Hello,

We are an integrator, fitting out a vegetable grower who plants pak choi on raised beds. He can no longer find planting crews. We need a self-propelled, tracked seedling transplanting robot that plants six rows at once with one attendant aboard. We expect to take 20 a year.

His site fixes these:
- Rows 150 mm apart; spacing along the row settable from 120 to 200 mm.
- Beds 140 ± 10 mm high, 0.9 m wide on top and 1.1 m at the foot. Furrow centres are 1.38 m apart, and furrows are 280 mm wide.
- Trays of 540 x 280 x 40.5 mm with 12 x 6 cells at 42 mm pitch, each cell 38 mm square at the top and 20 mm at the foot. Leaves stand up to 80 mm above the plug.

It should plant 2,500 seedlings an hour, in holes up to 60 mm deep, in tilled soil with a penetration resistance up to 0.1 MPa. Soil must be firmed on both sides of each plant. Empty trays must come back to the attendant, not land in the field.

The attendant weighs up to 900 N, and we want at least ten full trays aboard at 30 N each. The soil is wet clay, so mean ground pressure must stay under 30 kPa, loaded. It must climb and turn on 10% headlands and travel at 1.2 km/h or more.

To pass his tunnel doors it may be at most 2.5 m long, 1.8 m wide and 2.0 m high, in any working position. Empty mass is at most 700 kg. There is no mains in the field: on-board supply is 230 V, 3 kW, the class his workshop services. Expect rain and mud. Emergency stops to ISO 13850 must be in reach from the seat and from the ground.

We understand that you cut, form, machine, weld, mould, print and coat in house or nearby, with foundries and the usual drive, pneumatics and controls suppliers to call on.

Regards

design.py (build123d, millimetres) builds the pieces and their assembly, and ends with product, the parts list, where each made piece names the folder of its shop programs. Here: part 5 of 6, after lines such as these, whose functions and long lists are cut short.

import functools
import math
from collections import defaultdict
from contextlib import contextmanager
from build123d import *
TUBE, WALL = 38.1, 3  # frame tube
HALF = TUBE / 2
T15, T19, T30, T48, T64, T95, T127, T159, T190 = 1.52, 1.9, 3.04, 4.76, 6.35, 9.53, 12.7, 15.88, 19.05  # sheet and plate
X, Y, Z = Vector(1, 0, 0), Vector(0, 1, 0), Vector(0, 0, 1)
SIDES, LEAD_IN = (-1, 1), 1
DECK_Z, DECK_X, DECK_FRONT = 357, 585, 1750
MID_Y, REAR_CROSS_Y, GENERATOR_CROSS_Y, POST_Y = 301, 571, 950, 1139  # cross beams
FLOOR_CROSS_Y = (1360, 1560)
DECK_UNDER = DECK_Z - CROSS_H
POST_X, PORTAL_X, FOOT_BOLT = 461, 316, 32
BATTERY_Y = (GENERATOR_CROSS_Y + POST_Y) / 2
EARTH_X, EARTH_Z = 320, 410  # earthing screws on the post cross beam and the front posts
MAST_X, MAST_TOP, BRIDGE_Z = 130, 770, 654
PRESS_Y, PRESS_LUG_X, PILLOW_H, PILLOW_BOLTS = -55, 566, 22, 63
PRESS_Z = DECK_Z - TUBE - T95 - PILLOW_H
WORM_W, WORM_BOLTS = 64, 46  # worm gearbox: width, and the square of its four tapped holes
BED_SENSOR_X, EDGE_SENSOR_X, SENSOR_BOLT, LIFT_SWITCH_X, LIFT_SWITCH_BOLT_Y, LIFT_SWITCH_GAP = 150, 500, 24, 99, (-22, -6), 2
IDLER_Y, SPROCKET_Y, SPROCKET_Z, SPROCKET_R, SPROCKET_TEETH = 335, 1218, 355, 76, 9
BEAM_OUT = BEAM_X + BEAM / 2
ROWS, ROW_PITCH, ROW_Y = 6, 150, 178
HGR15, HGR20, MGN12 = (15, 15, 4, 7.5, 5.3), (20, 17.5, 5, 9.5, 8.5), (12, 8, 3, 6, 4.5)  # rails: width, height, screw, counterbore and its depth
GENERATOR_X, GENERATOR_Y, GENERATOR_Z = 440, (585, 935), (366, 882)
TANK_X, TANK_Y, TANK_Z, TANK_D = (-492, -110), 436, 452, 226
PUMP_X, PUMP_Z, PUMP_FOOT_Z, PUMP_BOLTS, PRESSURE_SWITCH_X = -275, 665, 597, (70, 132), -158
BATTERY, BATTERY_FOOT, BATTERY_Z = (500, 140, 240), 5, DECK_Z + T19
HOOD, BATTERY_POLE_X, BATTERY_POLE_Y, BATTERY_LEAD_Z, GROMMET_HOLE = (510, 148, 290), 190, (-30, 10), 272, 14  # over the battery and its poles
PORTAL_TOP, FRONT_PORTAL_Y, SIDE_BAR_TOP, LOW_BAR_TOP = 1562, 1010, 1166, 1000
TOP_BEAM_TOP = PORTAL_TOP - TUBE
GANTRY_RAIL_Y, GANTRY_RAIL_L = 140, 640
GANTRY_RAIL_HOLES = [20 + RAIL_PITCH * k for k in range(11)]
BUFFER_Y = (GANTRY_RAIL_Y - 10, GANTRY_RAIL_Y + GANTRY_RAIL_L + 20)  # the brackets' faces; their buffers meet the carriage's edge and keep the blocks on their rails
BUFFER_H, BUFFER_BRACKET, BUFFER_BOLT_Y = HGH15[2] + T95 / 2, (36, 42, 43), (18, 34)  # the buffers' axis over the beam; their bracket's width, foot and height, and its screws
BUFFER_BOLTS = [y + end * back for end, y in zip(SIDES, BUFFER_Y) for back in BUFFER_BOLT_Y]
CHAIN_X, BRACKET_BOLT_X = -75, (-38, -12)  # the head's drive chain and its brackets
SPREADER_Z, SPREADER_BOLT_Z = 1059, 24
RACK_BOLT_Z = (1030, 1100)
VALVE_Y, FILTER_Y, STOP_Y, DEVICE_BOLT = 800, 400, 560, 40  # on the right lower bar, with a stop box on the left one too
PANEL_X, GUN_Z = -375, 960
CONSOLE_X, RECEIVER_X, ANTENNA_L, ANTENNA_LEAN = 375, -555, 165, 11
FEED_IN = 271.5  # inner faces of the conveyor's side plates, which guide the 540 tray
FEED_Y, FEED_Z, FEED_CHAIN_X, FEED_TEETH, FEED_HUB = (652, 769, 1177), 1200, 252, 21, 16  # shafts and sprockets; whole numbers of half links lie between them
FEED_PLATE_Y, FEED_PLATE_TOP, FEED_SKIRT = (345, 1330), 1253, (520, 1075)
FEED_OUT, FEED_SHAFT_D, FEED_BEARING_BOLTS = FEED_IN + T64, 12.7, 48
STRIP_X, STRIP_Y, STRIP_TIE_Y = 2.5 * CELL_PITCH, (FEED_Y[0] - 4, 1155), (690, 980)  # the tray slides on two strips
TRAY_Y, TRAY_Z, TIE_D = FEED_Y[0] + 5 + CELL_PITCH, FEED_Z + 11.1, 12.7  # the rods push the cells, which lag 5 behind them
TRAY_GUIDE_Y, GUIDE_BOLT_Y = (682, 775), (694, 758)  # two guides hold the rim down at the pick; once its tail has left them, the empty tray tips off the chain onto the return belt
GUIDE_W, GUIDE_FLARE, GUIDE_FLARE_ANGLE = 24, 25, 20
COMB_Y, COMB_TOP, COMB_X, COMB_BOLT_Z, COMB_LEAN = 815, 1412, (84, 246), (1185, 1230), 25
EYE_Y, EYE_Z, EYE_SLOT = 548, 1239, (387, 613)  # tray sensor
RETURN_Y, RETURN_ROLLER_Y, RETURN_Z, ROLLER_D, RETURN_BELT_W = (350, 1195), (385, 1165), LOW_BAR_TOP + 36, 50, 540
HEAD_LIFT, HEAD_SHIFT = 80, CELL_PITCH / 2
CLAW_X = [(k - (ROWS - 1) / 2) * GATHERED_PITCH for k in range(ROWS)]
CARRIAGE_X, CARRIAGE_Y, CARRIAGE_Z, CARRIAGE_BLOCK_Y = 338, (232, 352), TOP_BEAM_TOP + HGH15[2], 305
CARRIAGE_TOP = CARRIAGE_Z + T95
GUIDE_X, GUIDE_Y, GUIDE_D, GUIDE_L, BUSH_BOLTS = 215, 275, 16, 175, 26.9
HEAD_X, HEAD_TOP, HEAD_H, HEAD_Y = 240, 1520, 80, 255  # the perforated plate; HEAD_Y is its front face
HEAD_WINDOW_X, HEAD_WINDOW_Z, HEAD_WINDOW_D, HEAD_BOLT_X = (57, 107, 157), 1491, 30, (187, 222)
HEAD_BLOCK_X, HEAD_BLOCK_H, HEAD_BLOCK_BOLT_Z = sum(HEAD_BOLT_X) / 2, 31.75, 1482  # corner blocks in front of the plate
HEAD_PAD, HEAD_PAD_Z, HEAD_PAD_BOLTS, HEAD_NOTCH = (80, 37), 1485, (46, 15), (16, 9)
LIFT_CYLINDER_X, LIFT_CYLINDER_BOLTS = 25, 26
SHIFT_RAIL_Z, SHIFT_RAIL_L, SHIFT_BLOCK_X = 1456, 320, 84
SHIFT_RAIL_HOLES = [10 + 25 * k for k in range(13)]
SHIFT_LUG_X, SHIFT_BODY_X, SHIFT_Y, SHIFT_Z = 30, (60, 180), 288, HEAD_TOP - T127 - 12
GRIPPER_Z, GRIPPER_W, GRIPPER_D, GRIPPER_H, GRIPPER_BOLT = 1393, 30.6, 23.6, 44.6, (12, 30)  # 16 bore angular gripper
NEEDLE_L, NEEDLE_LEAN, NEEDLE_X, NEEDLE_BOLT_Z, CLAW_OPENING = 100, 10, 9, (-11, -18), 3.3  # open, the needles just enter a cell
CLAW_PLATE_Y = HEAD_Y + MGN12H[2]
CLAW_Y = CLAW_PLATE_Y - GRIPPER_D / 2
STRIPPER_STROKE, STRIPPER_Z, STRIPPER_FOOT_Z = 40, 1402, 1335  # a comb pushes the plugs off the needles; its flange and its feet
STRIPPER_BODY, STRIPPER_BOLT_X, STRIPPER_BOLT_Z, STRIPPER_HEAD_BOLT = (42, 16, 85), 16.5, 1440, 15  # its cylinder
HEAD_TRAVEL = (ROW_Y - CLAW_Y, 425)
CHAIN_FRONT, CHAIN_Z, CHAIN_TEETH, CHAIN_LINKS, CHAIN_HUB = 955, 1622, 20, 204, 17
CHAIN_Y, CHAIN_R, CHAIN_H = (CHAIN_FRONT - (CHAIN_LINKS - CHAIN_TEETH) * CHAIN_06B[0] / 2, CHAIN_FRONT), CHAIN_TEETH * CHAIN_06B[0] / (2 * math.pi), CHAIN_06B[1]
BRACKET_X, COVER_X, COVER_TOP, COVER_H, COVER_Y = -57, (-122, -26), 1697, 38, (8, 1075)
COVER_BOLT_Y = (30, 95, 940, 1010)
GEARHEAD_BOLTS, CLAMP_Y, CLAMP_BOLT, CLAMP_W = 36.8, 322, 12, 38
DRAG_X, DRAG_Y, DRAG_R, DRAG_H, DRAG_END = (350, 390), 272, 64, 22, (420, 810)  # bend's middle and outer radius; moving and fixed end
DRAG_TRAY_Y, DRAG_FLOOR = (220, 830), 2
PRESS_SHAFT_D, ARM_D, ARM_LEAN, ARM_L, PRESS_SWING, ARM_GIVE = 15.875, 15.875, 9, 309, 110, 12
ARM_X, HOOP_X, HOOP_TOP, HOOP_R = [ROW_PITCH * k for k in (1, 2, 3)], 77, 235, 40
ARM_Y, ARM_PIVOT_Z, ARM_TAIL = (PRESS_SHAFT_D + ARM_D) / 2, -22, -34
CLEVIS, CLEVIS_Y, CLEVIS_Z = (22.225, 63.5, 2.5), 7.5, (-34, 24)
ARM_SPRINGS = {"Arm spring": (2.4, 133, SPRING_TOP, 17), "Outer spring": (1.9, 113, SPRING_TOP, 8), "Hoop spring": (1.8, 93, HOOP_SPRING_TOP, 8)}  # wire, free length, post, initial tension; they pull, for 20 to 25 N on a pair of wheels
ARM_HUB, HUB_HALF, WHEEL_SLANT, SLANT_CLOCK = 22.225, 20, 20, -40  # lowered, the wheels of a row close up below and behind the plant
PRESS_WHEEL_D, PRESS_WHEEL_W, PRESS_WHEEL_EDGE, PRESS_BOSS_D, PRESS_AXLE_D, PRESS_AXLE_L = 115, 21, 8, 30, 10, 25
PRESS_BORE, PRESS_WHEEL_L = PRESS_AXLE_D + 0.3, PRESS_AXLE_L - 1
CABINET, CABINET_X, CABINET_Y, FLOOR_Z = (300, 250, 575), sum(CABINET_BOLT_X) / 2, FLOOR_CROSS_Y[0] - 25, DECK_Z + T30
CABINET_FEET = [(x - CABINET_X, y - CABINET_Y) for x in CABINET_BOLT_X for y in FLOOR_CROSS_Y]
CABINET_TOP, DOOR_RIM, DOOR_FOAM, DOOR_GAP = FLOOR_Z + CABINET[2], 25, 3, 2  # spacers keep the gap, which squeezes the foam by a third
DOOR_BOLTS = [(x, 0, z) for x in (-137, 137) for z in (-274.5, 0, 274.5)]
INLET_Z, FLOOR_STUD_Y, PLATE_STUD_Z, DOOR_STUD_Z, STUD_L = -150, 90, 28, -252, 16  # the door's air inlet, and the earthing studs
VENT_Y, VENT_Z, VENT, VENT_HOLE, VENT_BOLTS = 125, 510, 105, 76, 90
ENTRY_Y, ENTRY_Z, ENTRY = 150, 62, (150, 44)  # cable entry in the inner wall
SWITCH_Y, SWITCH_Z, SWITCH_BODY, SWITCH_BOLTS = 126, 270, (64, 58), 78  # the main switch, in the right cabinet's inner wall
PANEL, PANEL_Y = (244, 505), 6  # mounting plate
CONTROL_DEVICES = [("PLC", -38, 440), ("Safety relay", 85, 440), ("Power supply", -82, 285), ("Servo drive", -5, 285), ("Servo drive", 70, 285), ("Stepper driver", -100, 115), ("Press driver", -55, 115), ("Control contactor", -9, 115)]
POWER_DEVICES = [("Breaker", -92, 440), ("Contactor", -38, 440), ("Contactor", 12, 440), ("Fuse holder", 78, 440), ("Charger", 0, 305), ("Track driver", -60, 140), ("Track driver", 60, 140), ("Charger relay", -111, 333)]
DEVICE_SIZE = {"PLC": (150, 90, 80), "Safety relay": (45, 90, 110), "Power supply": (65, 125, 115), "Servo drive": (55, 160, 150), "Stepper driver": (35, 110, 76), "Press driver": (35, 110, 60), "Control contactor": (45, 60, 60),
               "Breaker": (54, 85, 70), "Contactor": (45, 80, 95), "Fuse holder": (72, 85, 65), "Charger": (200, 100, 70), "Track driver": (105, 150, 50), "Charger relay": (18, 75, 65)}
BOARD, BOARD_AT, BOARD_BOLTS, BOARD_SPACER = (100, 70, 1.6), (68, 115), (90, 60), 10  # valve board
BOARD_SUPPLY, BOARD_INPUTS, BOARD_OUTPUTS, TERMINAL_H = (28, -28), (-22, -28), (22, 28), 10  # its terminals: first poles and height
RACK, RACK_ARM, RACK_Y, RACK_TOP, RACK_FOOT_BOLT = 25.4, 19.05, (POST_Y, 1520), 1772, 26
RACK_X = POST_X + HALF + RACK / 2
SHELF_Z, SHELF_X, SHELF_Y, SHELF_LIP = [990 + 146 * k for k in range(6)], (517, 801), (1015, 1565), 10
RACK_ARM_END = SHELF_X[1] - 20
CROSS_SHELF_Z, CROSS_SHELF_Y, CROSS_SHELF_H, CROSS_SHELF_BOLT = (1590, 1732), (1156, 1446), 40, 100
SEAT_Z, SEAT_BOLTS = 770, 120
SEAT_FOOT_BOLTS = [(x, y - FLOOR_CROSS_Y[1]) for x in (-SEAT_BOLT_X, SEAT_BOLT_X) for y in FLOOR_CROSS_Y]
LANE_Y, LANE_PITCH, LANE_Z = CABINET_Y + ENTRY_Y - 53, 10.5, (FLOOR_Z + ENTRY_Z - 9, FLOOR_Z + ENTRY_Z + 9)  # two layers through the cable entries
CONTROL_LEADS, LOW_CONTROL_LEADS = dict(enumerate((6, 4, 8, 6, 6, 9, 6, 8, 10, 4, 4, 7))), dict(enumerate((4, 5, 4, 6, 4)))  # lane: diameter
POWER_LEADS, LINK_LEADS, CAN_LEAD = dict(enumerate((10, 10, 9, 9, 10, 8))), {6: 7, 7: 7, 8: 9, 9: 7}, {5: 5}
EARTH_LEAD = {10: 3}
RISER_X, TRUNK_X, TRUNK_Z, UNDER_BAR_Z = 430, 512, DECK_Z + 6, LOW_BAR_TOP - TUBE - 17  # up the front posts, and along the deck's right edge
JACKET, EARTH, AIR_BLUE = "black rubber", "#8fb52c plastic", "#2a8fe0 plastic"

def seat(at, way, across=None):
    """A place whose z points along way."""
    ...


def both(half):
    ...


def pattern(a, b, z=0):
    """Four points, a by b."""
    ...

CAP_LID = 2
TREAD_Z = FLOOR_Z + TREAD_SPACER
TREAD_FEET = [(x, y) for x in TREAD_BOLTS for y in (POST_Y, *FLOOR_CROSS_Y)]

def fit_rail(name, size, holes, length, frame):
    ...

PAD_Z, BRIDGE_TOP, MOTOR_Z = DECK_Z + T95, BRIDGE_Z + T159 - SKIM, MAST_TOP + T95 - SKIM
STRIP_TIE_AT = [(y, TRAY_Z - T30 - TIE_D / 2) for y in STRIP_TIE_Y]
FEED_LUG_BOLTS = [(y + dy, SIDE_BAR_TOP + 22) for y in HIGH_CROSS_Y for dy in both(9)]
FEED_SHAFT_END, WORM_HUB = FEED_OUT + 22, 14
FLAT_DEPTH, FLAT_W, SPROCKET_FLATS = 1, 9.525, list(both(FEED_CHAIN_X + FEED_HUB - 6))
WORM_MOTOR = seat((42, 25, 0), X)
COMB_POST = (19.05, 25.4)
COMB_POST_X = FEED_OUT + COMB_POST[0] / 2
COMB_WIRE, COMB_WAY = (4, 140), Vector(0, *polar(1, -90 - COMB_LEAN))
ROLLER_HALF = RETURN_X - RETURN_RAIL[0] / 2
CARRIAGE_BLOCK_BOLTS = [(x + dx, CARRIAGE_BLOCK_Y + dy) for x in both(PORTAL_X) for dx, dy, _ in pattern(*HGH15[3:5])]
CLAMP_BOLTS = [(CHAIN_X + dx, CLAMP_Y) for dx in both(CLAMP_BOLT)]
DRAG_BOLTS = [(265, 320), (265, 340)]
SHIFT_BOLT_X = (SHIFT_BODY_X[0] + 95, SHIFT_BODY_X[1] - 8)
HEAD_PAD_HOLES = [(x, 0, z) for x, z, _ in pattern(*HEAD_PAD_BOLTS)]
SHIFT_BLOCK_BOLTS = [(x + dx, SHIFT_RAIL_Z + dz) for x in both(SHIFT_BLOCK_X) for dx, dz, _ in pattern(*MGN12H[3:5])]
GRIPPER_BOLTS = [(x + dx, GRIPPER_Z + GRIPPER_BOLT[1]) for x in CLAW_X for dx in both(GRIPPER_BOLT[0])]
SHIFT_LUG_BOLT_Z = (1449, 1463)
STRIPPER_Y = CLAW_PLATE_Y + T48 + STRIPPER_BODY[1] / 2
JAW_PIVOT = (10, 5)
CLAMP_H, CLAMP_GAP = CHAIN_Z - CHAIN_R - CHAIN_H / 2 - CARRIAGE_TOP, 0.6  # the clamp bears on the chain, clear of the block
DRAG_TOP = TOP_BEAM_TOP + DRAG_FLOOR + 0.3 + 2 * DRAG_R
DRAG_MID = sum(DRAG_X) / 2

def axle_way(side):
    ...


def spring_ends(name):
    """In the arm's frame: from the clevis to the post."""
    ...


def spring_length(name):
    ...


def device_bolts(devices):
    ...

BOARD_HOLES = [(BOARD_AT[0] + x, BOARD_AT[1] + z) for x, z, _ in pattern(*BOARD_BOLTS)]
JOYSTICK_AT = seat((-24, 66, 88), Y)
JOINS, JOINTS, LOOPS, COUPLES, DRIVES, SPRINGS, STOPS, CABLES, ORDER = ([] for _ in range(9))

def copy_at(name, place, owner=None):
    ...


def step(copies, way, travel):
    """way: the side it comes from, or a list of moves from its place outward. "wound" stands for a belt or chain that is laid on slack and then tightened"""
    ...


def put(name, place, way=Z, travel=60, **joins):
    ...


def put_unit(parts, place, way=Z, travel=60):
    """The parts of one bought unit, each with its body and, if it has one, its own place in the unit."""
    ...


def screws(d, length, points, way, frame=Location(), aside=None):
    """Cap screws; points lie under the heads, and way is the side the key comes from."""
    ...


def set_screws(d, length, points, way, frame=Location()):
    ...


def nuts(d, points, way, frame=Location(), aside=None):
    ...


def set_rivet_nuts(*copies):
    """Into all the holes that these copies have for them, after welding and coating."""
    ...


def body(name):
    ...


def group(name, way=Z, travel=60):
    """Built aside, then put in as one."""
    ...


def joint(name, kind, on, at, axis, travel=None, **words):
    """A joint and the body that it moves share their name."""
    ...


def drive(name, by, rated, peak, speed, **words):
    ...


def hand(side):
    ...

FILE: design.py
def build_feed():
    shafts = [joint(name, "hinge", "frame", (0, y, FEED_Z), X) for name, y in zip(("feed rear shaft", "feed middle shaft", "tray feed"), FEED_Y)]
    worm = seat((FEED_OUT + WORM_W / 2, FEED_Y[2], FEED_Z), X, Y)
    sprockets = []
    with group("tray feed", [Z * 130, Y * 1100]):
        strips = [put("Tray strip", (-STRIP_X, STRIP_Y[0], TRAY_Z - T30))]
        ties = [put("Tie bar", (0, y, z), -Z, weld=strips[0]) for y, z in STRIP_TIE_AT]
        strips.append(put("Tray strip", (STRIP_X, STRIP_Y[0], TRAY_Z - T30), weld=ties))
        for s in SIDES:
            put(f"{hand(s).title()} feed plate", (s * (FEED_IN + T64 / 2), FEED_Y[0], FEED_Z), X * s)
            screws(6, 16, [(s * FEED_OUT, y, z) for y, z in STRIP_TIE_AT], X * s)
        parts = put_unit([("Feed gearbox", "frame"), ("Feed gearbox output", shafts[2]), ("Feed motor", "frame", WORM_MOTOR)], worm, X)
        drive(shafts[2], parts[:2], 6, 8, 290)
        screws(6, 16, pattern(WORM_BOLTS, WORM_BOLTS, -WORM_W / 2 - T64), -Z, worm)
        for name, y in zip(shafts, FEED_Y):
            ends = [seat((s * FEED_OUT, y, FEED_Z), X * s) for s in (SIDES[:1] if name == shafts[2] else SIDES)]
            hubs = [seat((s * FEED_CHAIN_X, y, FEED_Z), X * s, Y * s) for s in SIDES]
            for place in ends:
                put_unit([("Feed bearing", "frame"), ("Feed bearing ring", name)], place, Plane(place).z_dir)
                screws(6, 20 if name == shafts[0] else 12, [(0, v, 5.5) for v in both(FEED_BEARING_BOLTS / 2)], Z, place)
                if name == shafts[0]:
                    nuts(6, [(0, v, -T64) for v in both(FEED_BEARING_BOLTS / 2)], -Z, place)
            with body(name):
                sprockets.append([put("Feed sprocket", place, -Plane(place).z_dir, 30) for place in hubs][0])
                put("Feed drive shaft" if name == shafts[2] else "Feed shaft", (0, y, FEED_Z), -X, 700)
                for place in ends:
                    set_screws(4, 4, [(FEED_SHAFT_D / 2 + 4, 0, 15.5)], X, place)
                for place in hubs:
                    set_screws(5, 6, [(0, FEED_SHAFT_D / 2 - FLAT_DEPTH + 6, FEED_HUB - 6)], Y, place)
        with body(shafts[2]):
            set_screws(6, 8, [(0, FEED_SHAFT_D / 2 - FLAT_DEPTH + 8, WORM_W / 2 + WORM_HUB - 5)], Y, worm)
        chain = put("Feed chain", (0, FEED_Y[0], FEED_Z), "wound")
        put("Tray", (0, TRAY_Y, TRAY_Z), rests=strips)  # in use it is laid on at the front, and the rods carry it under the guides
        for s in SIDES:
            x = FEED_IN + T64 / 2
            put("Tray guide", (s * (x - GUIDE_W / 2 + 5), TRAY_GUIDE_Y[0], FEED_PLATE_TOP))
            screws(3, 10, [(s * x, y, FEED_PLATE_TOP + T19) for y in GUIDE_BOLT_Y], Z)
    for s in SIDES:
        screws(6, 12, [(s * (FEED_OUT + T64), y, z) for y, z in FEED_LUG_BOLTS], X * s)
    COUPLES.extend({"follows": name, "drive": shafts[2], "between": [wheel, sprockets[2]], "belt": chain} for name, wheel in zip(shafts[:2], sprockets))
    put("Tray sensor", Pos(-FEED_OUT, EYE_Y, EYE_Z) * Rot(0, 0, 180), -X)
    screws(4, 10, [(-FEED_OUT - 4, EYE_Y + y, EYE_Z - 22) for y in both(DEVICE_BOLT)], -X)
    for s in SIDES:
        put("Comb post", (s * COMB_POST_X, COMB_Y, SIDE_BAR_TOP), X * s)
        screws(6, 25, [(s * (FEED_OUT + COMB_POST[0]), COMB_Y, z) for z in COMB_BOLT_Z], X * s)
    with group("leaf comb", Y, 60):
        put("Comb bar", (0, COMB_Y, COMB_TOP + T127 / 2))
        for x in (s * x for s in SIDES for x in COMB_X):
            block = put("Comb block", (x, COMB_Y, COMB_TOP), -Z)
            screws(5, 25, [(x, COMB_Y, COMB_TOP + T127)], Z)
            put("Comb wire", seat(Vector(x + 8, COMB_Y + 3, COMB_TOP - 10) - COMB_WAY * 8, COMB_WAY), COMB_WAY, 30, glue=block)
    for x in both(COMB_POST_X):
        put("Comb knob", (x, COMB_Y, COMB_TOP + T127), Z, 27)


def build_claw(k):
    base = Pos(CLAW_X[k], CLAW_Y, GRIPPER_Z)
    places = {s: base * Pos(s * JAW_PIVOT[0], 0, JAW_PIVOT[1]) * Rot(0, 0, 90 - 90 * s) * Rot(0, NEEDLE_LEAN, 0) for s in SIDES}
    names = {s: joint(f"claw {k + 1} {hand(s)}", "hinge", "head shift", places[s].position, Y * -s, (0, CLAW_OPENING)) for s in SIDES}
    with group(f"claw {k + 1}", -Z, 60):
        case, jaws = copy_at("Claw body", base), {s: copy_at("Claw jaw", places[s], names[s]) for s in SIDES}
        step([case, *jaws.values()], Z, 20)
        for s in SIDES:
            drive(names[s], (case, jaws[s]), 0.31, 0.31, 100)
            with body(names[s]):
                put("Needle", places[s] * Pos(NEEDLE_X, 0, 0), X * s, 20)
                screws(2.5, 6, [(NEEDLE_X + T19, 0, z) for z in NEEDLE_BOLT_Z], X, places[s])


def build_head():
    travel = joint("head travel", "slide", "frame", (0, GUIDE_Y, CARRIAGE_Z), Y, HEAD_TRAVEL)
    lift = joint("head lift", "slide", travel, (LIFT_CYLINDER_X, GUIDE_Y, HEAD_TOP), Z, (-HEAD_LIFT, 0))
    shift = joint("head shift", "slide", lift, (0, CLAW_PLATE_Y, SHIFT_RAIL_Z), X, both(HEAD_SHIFT))
    for x in both(PORTAL_X):
        frame = seat((x, GANTRY_RAIL_Y, TOP_BEAM_TOP), Z, Y)
        fit_rail("Gantry rail", HGR15, GANTRY_RAIL_HOLES, 14, frame)
        with body(travel):
            put("Rail block", frame * Pos(CARRIAGE_BLOCK_Y - GANTRY_RAIL_Y, 0, 0), [Y * (GANTRY_RAIL_Y - CARRIAGE_BLOCK_Y - 40), Z * 80])
        for end, y in zip(SIDES, BUFFER_Y):
            put("Buffer bracket", Pos(x, y, TOP_BEAM_TOP) * Rot(0, 0, 90 + 90 * end))
            put("Gantry buffer", seat((x, y, TOP_BEAM_TOP + BUFFER_H), Y * -end), Y * -end, 15)
        screws(4, 10, [(x, y, TOP_BEAM_TOP + T48) for y in BUFFER_BOLTS], Z)
    with body(travel):
        with group("picking head", Z, 300):
            put("Carriage", (0, GUIDE_Y, CARRIAGE_Z))
            cylinder = Pos(LIFT_CYLINDER_X, GUIDE_Y, CARRIAGE_TOP)
            drive(lift, put_unit([("Head cylinder", travel), ("Head cylinder rod", lift)], cylinder), 165, 195, 300, brake=True)
            screws(5, 20, pattern(LIFT_CYLINDER_BOLTS, LIFT_CYLINDER_BOLTS, -T95), -Z, cylinder)
            for x in both(GUIDE_X):
                put("Guide bush", (x, GUIDE_Y, CARRIAGE_TOP))
                screws(4, 14, pattern(BUSH_BOLTS, BUSH_BOLTS, 6), Z, Pos(x, GUIDE_Y, CARRIAGE_TOP))
            with body(lift):
                under = HEAD_TOP - T127
                with group("head bar", -Z, 200):
                    put("Head bar", (0, GUIDE_Y, under))
                    for x in both(HEAD_BLOCK_X):
                        put("Head block", (x, HEAD_Y + T127 / 2, under - HEAD_BLOCK_H / 2), -Z, 10)
                        screws(4, 20, [(x, HEAD_Y + T127 / 2, HEAD_TOP)], Z)
                    for x in both(GUIDE_X):
                        put("Guide rod", (x, GUIDE_Y, HEAD_TOP))
                        screws(8, 25, [(x, GUIDE_Y, under)], -Z)
                    drive(shift, put_unit([("Shift cylinder", lift), ("Shift cylinder rod", shift)], Pos(0, SHIFT_Y, SHIFT_Z), -Z), 60, 80, 100)
                    screws(4, 20, [(x, SHIFT_Y, HEAD_TOP) for x in SHIFT_BOLT_X], Z)
                screws(6, 25, [(LIFT_CYLINDER_X, GUIDE_Y, under)], -Z)
                with group("claw row", [Y * -30, Z * -120]):
                    put("Head plate", (0, HEAD_Y, HEAD_TOP))
                    frame = seat((-SHIFT_RAIL_L / 2, HEAD_Y, SHIFT_RAIL_Z), Y)
                    fit_rail("Shift rail", MGN12, SHIFT_RAIL_HOLES, 8, frame)
                    with body(shift):
                        for s in SIDES:
                            put("Shift block", frame * Pos(SHIFT_RAIL_L / 2 + s * SHIFT_BLOCK_X, 0, 0), X * s, 120)
                        with group("claw plate", Y, 40):
                            put("Claw plate", (0, CLAW_PLATE_Y, GRIPPER_Z))
                            put("Shift lug", (SHIFT_LUG_X, CLAW_PLATE_Y + T48, SHIFT_Z), Y)
                            screws(4, 12, [(SHIFT_LUG_X, CLAW_PLATE_Y, z) for z in SHIFT_LUG_BOLT_Z], -Y)
                        screws(3, 8, [(x, CLAW_PLATE_Y + T48, z) for x, z in SHIFT_BLOCK_BOLTS], Y)
                        for k in range(ROWS):
                            build_claw(k)
                        screws(4, 12, [(x, CLAW_PLATE_Y + T48, z) for x, z in GRIPPER_BOLTS], Y)
                screws(5, 16, [(s * x, HEAD_Y - T64, z) for s in SIDES for x in HEAD_BOLT_X for z in (under + T127 / 2, HEAD_BLOCK_BOLT_Z)], -Y)
                put("Head pad", (0, HEAD_Y - T64, HEAD_PAD_Z), -Y, 10)
                screws(4, 10, HEAD_PAD_HOLES, -Y, Pos(0, HEAD_Y - T64 - T48, HEAD_PAD_Z))
                with body(shift):
                    screws(3, 16, [(SHIFT_LUG_X - T95 / 2, SHIFT_Y, SHIFT_Z)], -X)
                    flange = Pos(0, STRIPPER_Y, STRIPPER_Z)
                    stripper = joint("stripper", "slide", shift, flange.position, -Z, (0, STRIPPER_STROKE))
                    drive(stripper, put_unit([("Stripper cylinder", shift), ("Stripper rods", stripper)], flange, Y), 40, 60, 200)
                    screws(3, 20, [(x, STRIPPER_Y + STRIPPER_BODY[1] / 2, STRIPPER_BOLT_Z) for x in both(STRIPPER_BOLT_X)], Y)
                with body(stripper):
                    put("Stripper", flange, -Z, 60)
                    screws(3, 8, [(x, 0, -T15) for x in both(STRIPPER_HEAD_BOLT)], -Z, flange)
        screws(4, 14, [(x, y, CARRIAGE_TOP) for x, y in CARRIAGE_BLOCK_BOLTS], Z)
        block = put("Chain block", (CHAIN_X, CLAMP_Y, CARRIAGE_TOP))
        set_rivet_nuts(put("Drag chain arm", (*DRAG_BOLTS[0], CARRIAGE_TOP)))
        screws(5, 12, [(x, y, CARRIAGE_TOP + T30) for x, y in DRAG_BOLTS], Z)

    for name, y, foot_y in (("Idler bracket", CHAIN_Y[0], HALF + 5), ("Motor bracket", CHAIN_Y[1], FRONT_PORTAL_Y)):
        put(name, (BRACKET_X, y, PORTAL_TOP))
        screws(6, 16, [(x, foot_y, PORTAL_TOP + T48) for x in BRACKET_BOLT_X], Z)
    pinion, idler = (joint(name, "hinge", "frame", (CHAIN_X, y, CHAIN_Z), X) for name, y in (("gantry sprocket", CHAIN_Y[1]), ("gantry idler", CHAIN_Y[0])))
    face, wheel_at = seat((BRACKET_X + T48, CHAIN_Y[1], CHAIN_Z), -X), seat((CHAIN_X, CHAIN_Y[1], CHAIN_Z), X, -Y)
    drive(travel, put_unit([("Gantry motor", "frame"), ("Gantry motor shaft", pinion, Rot(0, 0, 180))], face, X), 120, 360, 500, brake=True)
    screws(5, 14, pattern(GEARHEAD_BOLTS, GEARHEAD_BOLTS, T48), Z, face)
    with body(pinion):
        sprocket = put("Gantry sprocket", wheel_at, -X, 40)
        set_screws(5, 8, [(0, 15, CHAIN_HUB - 6)], Y, wheel_at)
    wheel = put_unit([("Gantry idler", idler), ("Gantry idler hub", "frame")], seat((CHAIN_X, CHAIN_Y[0], CHAIN_Z), -X), -X)[0]
    screws(8, 40, [(CHAIN_X - 5, CHAIN_Y[0], CHAIN_Z)], -X)
    nuts(8, [(BRACKET_X + T48, CHAIN_Y[0], CHAIN_Z)], X)
    chain = put("Gantry chain", (CHAIN_X, CHAIN_Y[0], CHAIN_Z), "wound")
    with body(travel):
        put("Chain clamp", (CHAIN_X, CLAMP_Y, CARRIAGE_TOP + CLAMP_H + CHAIN_H), -X)
        screws(4, 45, [(x, y, CARRIAGE_TOP + CLAMP_H + CHAIN_H + T30) for x, y in CLAMP_BOLTS], Z)
    COUPLES.append({"follows": pinion, "drive": travel, "ratio": math.degrees(1 / CHAIN_R), "between": [sprocket, block], "belt": chain})  # the block is no wheel: it is clamped to the chain's lower run
    COUPLES.append({"follows": idler, "drive": pinion, "between": [wheel, sprocket], "belt": chain})
    with group("gantry cover"):
        put("Gantry cover end", (sum(COVER_X) / 2, COVER_Y[0], COVER_TOP), -Y, weld=put("Gantry cover", (sum(COVER_X) / 2, COVER_Y[0] + T15, COVER_TOP)))
    screws(4, 8, [(CHAIN_X - 12, y, COVER_TOP) for y in COVER_BOLT_Y], Z)
    put_unit([("Drag chain run", "frame", Pos(0, 0, TOP_BEAM_TOP)), ("Drag chain", travel, Pos(0, 0, DRAG_TOP - DRAG_R))], Pos(DRAG_MID, DRAG_Y, 0), X)
    screws(4, 10, [(DRAG_MID + x, DRAG_END[1] - 10, TOP_BEAM_TOP + DRAG_FLOOR) for x in both(9)], Z)
    with body(travel):
        screws(4, 10, [(DRAG_MID + x, DRAG_END[0] - 10, DRAG_TOP - DRAG_H + 2) for x in both(9)], Z)


def build_press_arm(name, x, shafts, clevises):
    """x = 0 is the hoop, which straddles the gear motor on two clevises."""
    frame = Pos(0, PRESS_Y, PRESS_Z) * Rot(ARM_LEAN, 0, 0)
    up, back = Plane(frame).z_dir, -Plane(frame).y_dir
    legs, spring = (both(HOOP_X), "Hoop spring") if not x else ([x], "Outer spring" if abs(x) == ARM_X[-1] else "Arm spring")
    joint(name, "hinge", "press shaft", (frame * Pos(x, ARM_Y, ARM_PIVOT_Z)).position, -X, (0, ARM_GIVE), after={"press shaft": PRESS_SWING - 10})
    with body(name), group(name, up, 70):
        arm = stem = put("Press arm" if x else "Press hoop", frame * Pos(x, ARM_Y, 0))
        if not x:
            stem = put("Hoop stem", frame * Pos(0, ARM_Y, 0), up, weld=arm)
        put("Arm hub", frame * Pos(x, ARM_Y, ARM_L), up, weld=stem)
        for leg in legs:
            put("Spring post", frame * seat((leg, ARM_Y - ARM_D / 2, ARM_SPRINGS[spring][2]), -Y), back, 20)
            put("Arm plug", frame * seat((leg, ARM_Y, ARM_TAIL), -Z), -up, 20, press=arm)
        for s in SIDES:
            axle = frame * seat((x + s * HUB_HALF, ARM_Y, ARM_L), axle_way(s))
            out = Plane(axle).z_dir
            if s * x == ARM_X[-1]:
                put("Hub plug", axle, out, 15)
                continue
            with body(joint(f"{name} {hand(s)} wheel", "hinge", name, axle.position, out)):
                put("Press wheel", axle * Pos(0, 0, (PRESS_AXLE_L - PRESS_WHEEL_L) / 2), out, 10)
            put("Press axle", axle * Pos(0, 0, PRESS_AXLE_L), out, 42)
    STOPS.append({"joint": name, "at": 0, "between": [arm, shafts[x > 0]]})
    for leg in legs:
        low, high = spring_ends(spring)
        foot = frame * seat(low + X * leg, high - low)
        SPRINGS.append({"copy": put(spring, foot, X, 30), "from": ["press shaft", foot.position], "to": [name, (foot * Pos(0, 0, spring_length(spring))).position]})
        put("Arm pin", frame * seat((leg, ARM_Y, ARM_PIVOT_Z), X), X * math.copysign(1, leg), 25, press=clevises[leg])


def build_press_wheels():
    axis = Vector(0, PRESS_Y, PRESS_Z)
    shaft, worm = joint("press shaft", "hinge", "frame", axis, X, (0, PRESS_SWING)), seat(axis, -X, Z)
    parts = put_unit([("Press gearbox", "frame"), ("Press gearbox output", shaft, Rot(180, 0, 0)), ("Press motor", "frame", WORM_MOTOR)], worm, [X * -25, Y * -120])
    drive(shaft, parts[:2], 30, 60, 60, brake=True)  # the brake is the self-locking worm
    screws(6, 16, pattern(WORM_BOLTS, WORM_BOLTS, -WORM_W / 2 - T64), -Z, worm)
    halves, clevises = [], {}
    with body(shaft):
        for s in SIDES:
            with group(f"{hand(s)} press shaft", [X * s * 55, Z * -80]):
                halves.append(put("Press shaft", Pos(axis) * Rot(0, 90 - 90 * s, 0)))
                for x in (HOOP_X, *ARM_X):
                    clevises[s * x] = put("Arm clevis", Pos(axis) * Rot(ARM_LEAN, 0, 0) * Pos(s * x, CLEVIS_Y, 0), X * s, 600, weld=halves[-1])
                put("Press key", Pos(axis) * Rot(0, 90 - 90 * s, 0), Y, 10)
            ring = seat(axis + X * s * PRESS_LUG_X, X * s, -Y)
            put_unit([("Pillow block", "frame", Pos(ring.position)), ("Pillow block ring", shaft, ring)], Location(), X * s)
            set_screws(4, 4, [(PRESS_SHAFT_D / 2 + 4, 0, 12.5)], X, ring)
            set_screws(6, 8, [axis + X * s * (WORM_W / 2 + WORM_HUB - 5 + T64 * (s > 0)) - Y * (PRESS_SHAFT_D / 2 + 8)], -Y)
            with body("frame"):
                screws(6, 14, [(s * PRESS_LUG_X, PRESS_Y + y, PRESS_Z + PILLOW_H - 6) for y in both(PILLOW_BOLTS / 2)], -Z)
        for k, x in enumerate(sorted([0, *ARM_X, *(-x for x in ARM_X)]), 1):
            build_press_arm(f"press arm {k}", x, halves, clevises)


def panel_face(side):
    return Pos(side * CABINET_X, CABINET_Y + PANEL_Y + T48, FLOOR_Z + T30)


def earth_stud(place, sheet, thickness, aside=None):
    """A pressed-in stud on masked metal; its nut clamps the wires' ring lugs."""
    put("Earth stud", place, -Plane(place).z_dir, STUD_L + 2, press=sheet)
    nuts(5, [(0, 0, thickness)], Z, place, aside)


def build_cabinet(side):
    base, devices, face = Pos(side * CABINET_X, CABINET_Y, FLOOR_Z), CONTROL_DEVICES if side < 0 else POWER_DEVICES, panel_face(side)
    door = base * Pos(0, CABINET[1], CABINET[2] / 2)
    with group(f"{hand(side)} cabinet", Y, 300):
        shell = put(f"{hand(side).title()} cabinet", base)
        floor = put("Cabinet floor", base, -Z, weld=shell)
        roof = put("Cabinet roof", base * Pos(0, 0, CABINET[2] - T30 / 2) * Rot(0, 90 - 90 * side, 0), weld=shell)
        set_rivet_nuts(shell, put("Door frame", door, Y, weld=[shell, floor, roof]))
        for dx in both(RACK_FOOT_BOLT):
            put("Rivet nut M5", (side * RACK_X + dx, RACK_Y[1], CABINET_TOP), Z, 20, crimp=roof)
        earth_stud(base * Pos(0, FLOOR_STUD_Y, 0), floor, T30, [Z * DOOR_RIM, Y * 200])
        vent = base * seat((side * CABINET[0] / 2, VENT_Y, VENT_Z), X * side)
        put("Filter fan", vent, X * side)
        screws(4, 14, pattern(VENT_BOLTS, VENT_BOLTS, 6), Z, vent)
        put(f"{hand(side).title()} cable entry", base * seat((-side * CABINET[0] / 2, ENTRY_Y, ENTRY_Z), X * -side), X * -side, 20, snap=shell)
    with group(f"{hand(side)} panel", [Z * 25, Y * 300]):
        earth_stud(face * seat((0, -T48, PLATE_STUD_Z), Y), put("Control plate" if side < 0 else "Power plate", face * Pos(0, -T48, 0)), T48)
        for name, x, z in devices:
            put(name, face * Pos(x, 0, z), Y, 30)
        screws(4, 8, [(x, 3, z) for x, z in device_bolts(devices)], Y, face)
        if side < 0:
            for x, z in BOARD_HOLES:
                put("Board spacer", face * seat((x, 0, z), Y), Y, 10)
            put("Valve board", face * seat((BOARD_AT[0], BOARD_SPACER, BOARD_AT[1]), Y), Y, 20)
            screws(3, 8, [(x, BOARD_SPACER + BOARD[2], z) for x, z in BOARD_HOLES], Y, face)
    for length, top, feet in ((25, T30 + T48, CABINET_FEET[::2]), (20, T30, CABINET_FEET[1::2])):
        screws(6, length, [(x, y, top) for x, y in feet], Z, base, [Z * (DOOR_RIM - top), Y * 300])
    if side > 0:
        switch = base * seat((-CABINET[0] / 2, SWITCH_Y, SWITCH_Z), -X)
        put("Main switch", switch, -X, 70)
        screws(4, 14, pattern(SWITCH_BOLTS, SWITCH_BOLTS, 6), Z, switch)
    put("Door seal", door * Pos(0, T30, 0), Y)
    for at in DOOR_BOLTS:
        put("Door spacer", door * seat(Vector(at) + Y * T30, Y), Y, 10)
    leaf = door * Pos(0, T30 + DOOR_GAP, 0)
    with group(f"{hand(side)} door", Y):
        sheet, inlet = put("Cabinet door", leaf), leaf * seat((0, T19, INLET_Z), Y)
        set_rivet_nuts(sheet)
        earth_stud(leaf * seat((0, T19, DOOR_STUD_Z), -Y), sheet, T19)
        put("Inlet filter", inlet, Y)
        screws(4, 14, pattern(VENT_BOLTS, VENT_BOLTS, 6), Z, inlet)
    screws(4, 12, [Vector(at) + Y * T19 for at in DOOR_BOLTS], Y, leaf)


def build_rack(side):
    x, outward = side * RACK_X, Rot(0, 0, 90 - 90 * side)
    with group(f"{hand(side)} rack", X * side, 150):
        posts = [put("Rear rack post", Pos(x, RACK_Y[0], CABINET_TOP + T48) * outward)]
        rails = [put("Rack rail", (x, RACK_Y[0], z - RACK_ARM / 2), Y, weld=posts[0]) for z in CROSS_SHELF_Z]
        posts.append(put("Front rack post", (x, RACK_Y[1], CABINET_TOP + T48), Y, weld=rails))
        put("Rack foot", (x, RACK_Y[1], CABINET_TOP), -Z, weld=posts[1])
        shelves, arms = [], {}
        for z in SHELF_Z:
            arms[z] = [put("Rack arm", Pos(x, y, z - RACK_ARM / 2) * outward, X * side, weld=post) for y, post in zip(RACK_Y, posts)]
            shelves.append(put("Shelf", (side * sum(SHELF_X) / 2, SHELF_Y[0], z), weld=arms[z]))
        for k, y in enumerate(RACK_Y):
            put("Rack post cap", (x, y, RACK_TOP - CAP_LID), Z, 20, press=posts[k])
            for z in SHELF_Z:
                put("Rack arm cap", seat((side * RACK_ARM_END, y, z - RACK_ARM / 2), X * side), X * side, 40, press=arms[z][k])
        set_rivet_nuts(*rails)
    screws(6, 14, [(x - side * (RACK / 2 - 2), RACK_Y[0], z) for z in RACK_BOLT_Z], X * side, aside=[X * side * RACK])
    screws(5, 16, [(x + dx, RACK_Y[1], CABINET_TOP + T48) for dx in both(RACK_FOOT_BOLT)], Z)
    for k in (0, 1, 2) if side < 0 else (2,):
        put("Tray", Pos(side * sum(SHELF_X) / 2, sum(SHELF_Y) / 2, SHELF_Z[k] + T19) * Rot(0, 0, 90), [Z * 20, X * side * 320], rests=shelves[k])


def fitting(name, place):
    """A bought unit on its back strap."""
    handles = {"Stop box": ("Stop button", "frame", seat((-18, 66, 45), Y)), "Console": ("Joystick", "frame", JOYSTICK_AT)}
    if name in handles:
        put_unit([(name, "frame"), handles[name]], place, Plane(place).z_dir)
    else:
        put(name, place, Plane(place).z_dir)
    screws(5, 14, [(x, 0, 4) for x in both(DEVICE_BOLT)], Z, place)


def build_fittings():
    z = LOW_BAR_TOP - HALF
    for name, y in (("Air filter", FILTER_Y), ("Stop box", STOP_Y), ("Valve manifold", VALVE_Y)):
        fitting(name, seat((POST_X + HALF, y, z), X))
    for name, x in (("Stop box", PANEL_X), ("Console", CONSOLE_X)):
        fitting(name, seat((x, POST_Y + HALF, z), Y, -X))
    fitting("Stop box", seat((-POST_X - HALF, STOP_Y, z), -X, -Y))
    receiver = seat((RECEIVER_X, MID_Y - HALF, SPREADER_Z), Y, -X)
    put("Radio receiver", receiver, Y)
    screws(4, 10, [(x, 0, 4) for x in both(SENSOR_BOLT)], Z, receiver)
    put("Blow gun", seat((-POST_X - HALF, MID_Y, GUN_Z), -X, -Y), -X)
    screws(6, 16, [(-POST_X - HALF - 5, MID_Y, GUN_Z)], -X)
    y = FLOOR_CROSS_Y[1]
    with group("seat post"):
        post = put("Seat post", (0, y, FLOOR_Z + T127))
        put("Seat foot", (0, y, FLOOR_Z), -Z, weld=post)
        put("Seat plate", (0, y, SEAT_Z - T64), weld=post)
    screws(8, 30, [(x, y + dy, FLOOR_Z + T127) for x, dy in SEAT_FOOT_BOLTS], Z)
    for x, foot_y in TREAD_FEET:
        if foot_y == POST_Y:
            put("Spacer washer", (x, foot_y, DECK_Z), [Z * 80, Y * 800])
        put("Footboard spacer", (x, foot_y, FLOOR_Z), [Z * 80, Y * 800])
    put("Footboard", (0, POST_Y, TREAD_Z), [Z * 220, Y * -100, Z * 120, Y * 800])
    screws(6, 16, [(x, foot_y, TREAD_Z + T64) for x, foot_y in TREAD_FEET], Z)
    for side in SIDES:
        build_cabinet(side)
        build_rack(side)
    for top in CROSS_SHELF_Z:
        middle = Pos(0, sum(CROSS_SHELF_Y) / 2, top)
        put("Cross shelf", middle, Z, 60)
        screws(4, 10, pattern(2 * RACK_X, 2 * CROSS_SHELF_BOLT, T19), Z, middle, [Z * 60])
    put("Seat", (0, y, SEAT_Z))
    screws(6, 16, pattern(SEAT_BOLTS, SEAT_BOLTS, -T64), -Z, Pos(0, y, SEAT_Z))


def cable(d, finish, *route):
    """route: corners, which are rounded to three diameters; a name says which body carries the corners after it."""
    corners, owner = [], "frame"
    for item in route:
        if isinstance(item, str):
            owner = item
        else:
            corners.append((owner, Vector(item)))
    runs = [(b - a).normalized() for (_, a), (_, b) in zip(corners, corners[1:])]
    through = [[*corners[0], runs[0]]]
    for (owner, at), before, after in zip(corners[1:], runs, runs[1:]):
        reach = 3.1 * d * math.tan(math.radians(before.get_angle(after)) / 2)
        through += [[owner, at - before * reach, before], [owner, at + after * reach, after]] if reach > 0.1 else [[owner, at, after]]
    CABLES.append({"d": d, "finish": finish, "through": through + [[*corners[-1], runs[-1]]]})


def terminal(side, index, row=-1, dx=0):
    """A point on a device's lower or upper terminal row."""
    name, x, z = (CONTROL_DEVICES if side < 0 else POWER_DEVICES)[index]
    _, height, depth = DEVICE_SIZE[name]
    return panel_face(side).position + Vector(x + dx, depth - 6, z + row * (height / 2 - 10))


def lead(start, lane, layer):
    """From a terminal to its lane in the cable entry; from the upper devices it drops in front of the lower ones."""
    y, z = LANE_Y + LANE_PITCH * lane, LANE_Z[layer]
    if start.Z < z + 50:
        return [start, (start.X, y - 55, start.Z), (start.X, y, z)]
    if start.Z < 575:
        return [start, (start.X, y, start.Z), (start.X, y, z)]
    front = CABINET_Y + 195 + 3 * lane
    return [start, (start.X, front, start.Z), (start.X, front, 520), (start.X, y, z + 52), (start.X, y, z)]


def jumper(d, finish, start, end, out):
    cable(d, finish, start, (start.X, CABINET_Y + out, start.Z), (end.X, CABINET_Y + out, end.Z), end)

def build_wiring():
    plc, relay, supply, lift_drive, head_drive, stepper, press_drive, auxiliary = (functools.partial(terminal, -1, k) for k in range(len(CONTROL_DEVICES)))
    breaker, mains, traction, fuses, charger, left_drive, right_drive, charger_relay = (functools.partial(terminal, 1, k) for k in range(len(POWER_DEVICES)))
    board_supply, board_inputs, board_outputs = (panel_face(-1).position + Vector(BOARD_AT[0] + x, BOARD_SPACER + BOARD[2] + TERMINAL_H, BOARD_AT[1] - y) for x, y in (BOARD_SUPPLY, BOARD_INPUTS, BOARD_OUTPUTS))
    low, high = LANE_Z
    bar_x, box_z, lift_socket, sensor_z = POST_X + HALF, LOW_BAR_TOP - HALF + 12, MOTOR_Z + 111, DECK_Z - TUBE - 17

    def control(start, lane, y, *route):
        """Under the footboard, and out at its side."""
        x = -250 + 11 * lane
        cable(CONTROL_LEADS[lane], JACKET, *lead(start, lane, 1), (x, LANE_Y + LANE_PITCH * lane, high), (x, y, high), (route[0][0], y, high), *route)

    def low_control(start, lane, y, *route):
        """The same in the lower layer, which dips under the power leads."""
        x, z = -250 + 11 * lane, low - 18
        cable(LOW_CONTROL_LEADS[lane], JACKET, *lead(start, lane, 0), (x, LANE_Y + LANE_PITCH * lane, low), (x, LANE_Y - 30, low), (x, LANE_Y - 70, z), (x, y, z), (route[0][0], y, z), *route)

    def trunk(k, y):
        x = TRUNK_X + 9 * k
        return (x, POST_Y, high), (x, POST_Y - 90, TRUNK_Z), (x, y, TRUNK_Z)

    control(relay(-1, 14), 0, 1178, (PANEL_X - 38, 1178, box_z))
    cable(6, JACKET, (PANEL_X - 20, 1178, box_z), *[(x, y, UNDER_BAR_Z - 10) for x, y in ((PANEL_X - 20, 1178), (PANEL_X - 20, STOP_Y), (-bar_x - 55, STOP_Y))], (-bar_x - 55, STOP_Y, box_z))  # on to the left stop box, in series
    control(plc(-1, 70), 1, 1168, (-RISER_X, 1168, SIDE_BAR_TOP + 4), (-RISER_X, 760, SIDE_BAR_TOP + 4), (-FEED_OUT - 16, 700, EYE_Z), (-FEED_OUT - 16, EYE_Y + 70, EYE_Z))
    control(board_outputs - X * 20, 2, 1168, (RISER_X, 1168, UNDER_BAR_Z), (RISER_X, VALVE_Y + 70, UNDER_BAR_Z), (bar_x + 45, VALVE_Y + 70, UNDER_BAR_Z), (bar_x + 45, VALVE_Y + 70, box_z))
    control(relay(-1, 8), 3, 1179, (RISER_X - 10, 1179, UNDER_BAR_Z - 10), (RISER_X - 10, STOP_Y, UNDER_BAR_Z - 10), (bar_x + 55, STOP_Y, UNDER_BAR_Z - 10), (bar_x + 55, STOP_Y, box_z))
    control(plc(-1, 4), 4, 1190, *[(x, y, UNDER_BAR_Z - 20) for x, y in ((RISER_X - 20, 1190), (RISER_X - 20, VALVE_Y + 99), (bar_x + 45, VALVE_Y + 99))], (bar_x + 45, VALVE_Y + 99, box_z))
    control(head_drive(), 5, 1201, (RISER_X, 1201, SIDE_BAR_TOP + 8), (RISER_X, 1040, SIDE_BAR_TOP + 8), (RISER_X, 1040, PORTAL_TOP - HALF), (95, 1040, PORTAL_TOP - HALF), (95, 1040, CHAIN_Z), (95, CHAIN_Y[1] + 43, CHAIN_Z))
    control(press_drive(1, -7), 6, 1212, (RISER_X - 10, 1212, UNDER_BAR_Z + 10), (ROLLER_HALF - 5, 1212, UNDER_BAR_Z + 10), (ROLLER_HALF - 5, 1212, RETURN_Z), (ROLLER_HALF - 5, RETURN_ROLLER_Y[1] + 6, RETURN_Z))
    control(stepper(1, 8), 7, 1228, (RISER_X + 10, 1228, FEED_Z + 25), (FEED_OUT + WORM_W / 2 + 28.5, 1228, FEED_Z + 25))
    control(lift_drive(), 8, 1276, *trunk(0, 358), (47, 358, TRUNK_Z), (47, 358, lift_socket), (47, MID_Y + 12, lift_socket))
    control(plc(-1, 51), 9, 1287, *trunk(1, 345), (LIFT_SWITCH_X, 345, TRUNK_Z), (LIFT_SWITCH_X, 345, MAST_TOP - 6), (LIFT_SWITCH_X, MID_Y, MAST_TOP - 6))
    control(plc(-1, -20), 10, 1298, *trunk(2, 58), (BED_SENSOR_X, 58, TRUNK_Z), (BED_SENSOR_X, 58, sensor_z), (BED_SENSOR_X, HALF + 12, sensor_z))
    control(press_drive(1, 6), 11, 1309, *trunk(3, 48), (0, 48, TRUNK_Z), (0, 48, 465), (0, PRESS_Y + 25, 465), (0, PRESS_Y + 25, PRESS_Z + 147))

    for start, lane, x in ((plc(-1, 56), 0, -EDGE_SENSOR_X), (plc(-1, -45), 4, EDGE_SENSOR_X)):
        low_control(start, lane, 1324, (x, 1324, DECK_UNDER - 3), (x, DECK_FRONT - 130, DECK_UNDER - 3), (x, DECK_FRONT - 70, sensor_z), (x, DECK_FRONT - HALF - 12, sensor_z))
    low_control(plc(-1, 17), 1, 1153, (20 - RISER_X, 1153, UNDER_BAR_Z), (20 - RISER_X, 380, UNDER_BAR_Z), (RECEIVER_X, 380, UNDER_BAR_Z), (RECEIVER_X, MID_Y - 5, UNDER_BAR_Z), (RECEIVER_X, MID_Y - 5, SPREADER_Z - 48))
    low_control(relay(-1, -8), 2, 1152, (RISER_X - 20, 1152, UNDER_BAR_Z - 30), (RISER_X - 20, VALVE_Y - 100, UNDER_BAR_Z - 30), (bar_x + 45, VALVE_Y - 100, UNDER_BAR_Z - 30), (bar_x + 45, VALVE_Y - 100, box_z))
    low_control(plc(-1, -40), 3, 1159, (RISER_X - 10, 1159, 860), (CONSOLE_X, 1159, 860), (CONSOLE_X, 1190, 920), (CONSOLE_X, 1190, box_z))

    links = (supply(-1, -20), breaker(1, -15)), (stepper(1, -9), fuses(-1, 9)), (lift_drive(-1, -9), mains(-1, -12)), (relay(1, -12), mains(1))  # 230 V, 48 V, switched 230 V, and the contactors' coils with 24 V for the fan
    for (lane, d), (start, end) in zip(LINK_LEADS.items(), links):
        cable(d, JACKET, *lead(start, lane, 0), *lead(end, lane, 0)[::-1])
    (lane, d), = CAN_LEAD.items()
    cable(d, JACKET, *lead(plc(-1, -34), lane, 0), (-60, LANE_Y + LANE_PITCH * lane, low), (0, LANE_Y + LANE_PITCH * lane, high), *lead(left_drive(1, -20), lane, 1)[::-1])

    def power(finish, start, lane, x, *route):
        """start: a terminal, or None for the main switch."""
        y = LANE_Y + LANE_PITCH * lane
        cable(POWER_LEADS[lane], finish, *(lead(start, lane, 0) if start else [(switch_x, y, switch_z[0]), (switch_x, y, low)]), (x, y, low), *route)

    motor_end, lid, over_lid = BEAM_OUT - T159 - 325, BATTERY_Z + BATTERY[2], BATTERY_Z + BATTERY_LEAD_Z
    switch_x, switch_z = CABINET_X - CABINET[0] / 2 + 38, [FLOOR_Z + SWITCH_Z + z for z in both(SWITCH_BODY[0] / 2)]
    pressure_switch = Vector(PRESSURE_SWITCH_X, TANK_Y + 70, TANK_Z + 130)
    power(JACKET, right_drive(1), 0, 210, (210, 1300, low), (210, SPROCKET_Y, SPROCKET_Z), (motor_end, SPROCKET_Y, SPROCKET_Z))
    power(JACKET, None, 1, 198, (198, 1190, low), (322, 1190, low), (322, 975, low), (322, 975, lid + 75), (322, GENERATOR_Y[1], lid + 75))
    for lane, x, y, rise_x, pole_y, finish in zip((2, 3), (185, 173), (1178, 1166), (303, 290), BATTERY_POLE_Y, ("red rubber", JACKET)):
        power(finish, None, lane, x, (x, y, low), (rise_x, y, low), *[(u, BATTERY_Y + pole_y, z) for u, z in ((rise_x, low), (rise_x, over_lid), (BATTERY_POLE_X, over_lid), (BATTERY_POLE_X, lid))])
    power(JACKET, left_drive(1), 4, 160, (160, 1300, low), (160, SPROCKET_Y, SPROCKET_Z), (-motor_end, SPROCKET_Y, SPROCKET_Z))
    power(JACKET, mains(-1, 12), 5, 130, (130, 1285, low), (130, 1285, DECK_UNDER - 5), (-40, 1200, DECK_UNDER - 5), (-40, pressure_switch.Y, DECK_UNDER - 5), (-40, pressure_switch.Y, pressure_switch.Z), pressure_switch + X * 24)
    cable(POWER_LEADS[5], JACKET, pressure_switch + Z * 22, (pressure_switch.X, pressure_switch.Y + 20, PUMP_Z - 35), (pressure_switch.X, pressure_switch.Y + 20, PUMP_Z), (pressure_switch.X, TANK_Y + 56, PUMP_Z))
    for lane, end, finish, x, z in ((1, breaker(), JACKET, switch_x + 6, 0), (2, traction(-1, -12), "red rubber", switch_x - 6, 712), (3, traction(-1), JACKET, switch_x + 6, 695)):
        y = LANE_Y + LANE_PITCH * (2 * lane - 2)
        cable(POWER_LEADS[lane], finish, (x, y + 8, switch_z[1]), *([(x, y + 8, z), (end.X, CABINET_Y + 170, z), (end.X, CABINET_Y + 170, end.Z)] if z else [(x, y + 8, end.Z - 80), (end.X, y + 16, end.Z - 40), (end.X, y + 16, end.Z)]), end)

    # the third jumper leads the core that comes back from the pressure switch, in the compressor's cable, on to the charger relay's coil
    power_jumpers = ((6, breaker(1), mains(1, -12), 135), (6, breaker(1, 15), charger_relay(1), 123), (3, mains(-1), charger_relay(-1, -4), 116), (6, charger_relay(-1, 3), charger(1, -77), 94), (9, traction(-1, 13), fuses(1, 27), 150), (9, fuses(-1, 27), charger(1, 70), 125), (9, traction(1, 8), fuses(1), 135), (4, mains(1, 16), traction(1, -4), 125),
                     (8, fuses(-1, -27), left_drive(1, 22), 190), (8, fuses(-1, -9), right_drive(1, 25), 150), (5, left_drive(1, 40), right_drive(1, -30), 80))
    control_jumpers = ((5, supply(1, -23), lift_drive(1), 187), (5, lift_drive(1, 15), head_drive(1, -15), 180), (4, supply(1, -9), plc(-1, -62), 145), (4, plc(1, -10), relay(1), 240), (4, plc(-1, 30), lift_drive(1, -15), 172), (4, plc(1, 32), head_drive(1, -6), 199),
                       (4, plc(-1, -5), stepper(-1, 8), 239), (4, plc(-1, -12), press_drive(-1, -12), 167), (6, plc(-1, 64), board_inputs + X * 18, 169),
                       (4, relay(-1), head_drive(1, 10), 172), (4, relay(-1, -16), lift_drive(1, -22), 190), (4, relay(1, 5), auxiliary(1, 12), 238),
                       (6, supply(-1, -1), auxiliary(1, -10), 145), (6, auxiliary(-1, -8), press_drive(-1, -6), 98), (4, auxiliary(-1, 4), board_supply + X * 2.5, 116))
    for d, start, end, out in power_jumpers + control_jumpers:
        jumper(d, JACKET, start, end, out)
    for side, start in ((-1, supply(1, -27)), (1, mains(1, 8))):
        fan = Vector(side * (CABINET_X + CABINET[0] / 2 - 15), CABINET_Y + VENT_Y + 36, FLOOR_Z + VENT_Z)
        jumper(3, JACKET, start, fan, 215)

    (lane, d), = EARTH_LEAD.items()
    for side in SIDES:
        def inside(x, y, z):
            return Vector(side * (CABINET_X + x), CABINET_Y + y, FLOOR_Z + z)

        plate_stud, door_z, lane_y, x = inside(0, PANEL_Y + STUD_L, T30 + PLATE_STUD_Z), CABINET[2] / 2 + DOOR_STUD_Z, LANE_Y + LANE_PITCH * lane, side * 228
        cable(d, EARTH, plate_stud, inside(0, FLOOR_STUD_Y, T30 + PLATE_STUD_Z), inside(0, FLOOR_STUD_Y, STUD_L))
        cable(d, EARTH, inside(0, FLOOR_STUD_Y + 4, 6), inside(0, 222, 6), inside(0, 222, door_z), inside(0, CABINET[1] + T30 + DOOR_GAP + T19 - STUD_L, door_z))
        cable(d, EARTH, inside(-4, FLOOR_STUD_Y, 6), inside(-60, FLOOR_STUD_Y, 6), inside(-60, lane_y - CABINET_Y, 6), (side * (CABINET_X - 60), lane_y, low), (x, lane_y, low), (x, lane_y, FLOOR_Z + 3),
              (x, POST_Y + 13, FLOOR_Z + 3), (side * (EARTH_X - 30), POST_Y + 13, DECK_Z + 3), (side * (EARTH_X - 4), POST_Y, DECK_Z + 3))
        cable(d, EARTH, (side * (EARTH_X + 4), POST_Y, DECK_Z + 3), (side * (EARTH_X + 60), POST_Y, DECK_Z + 3), (side * (EARTH_X + 60), POST_Y, EARTH_Z), (side * (POST_X - HALF - 6), POST_Y, EARTH_Z))
    core, lug = breaker(-1, -15), plate_stud + Vector(-4, -8, 0)
    cable(d, EARTH, core, core + Y * 13, (core.X, core.Y + 13, lug.Z), lug - X * 36, lug)
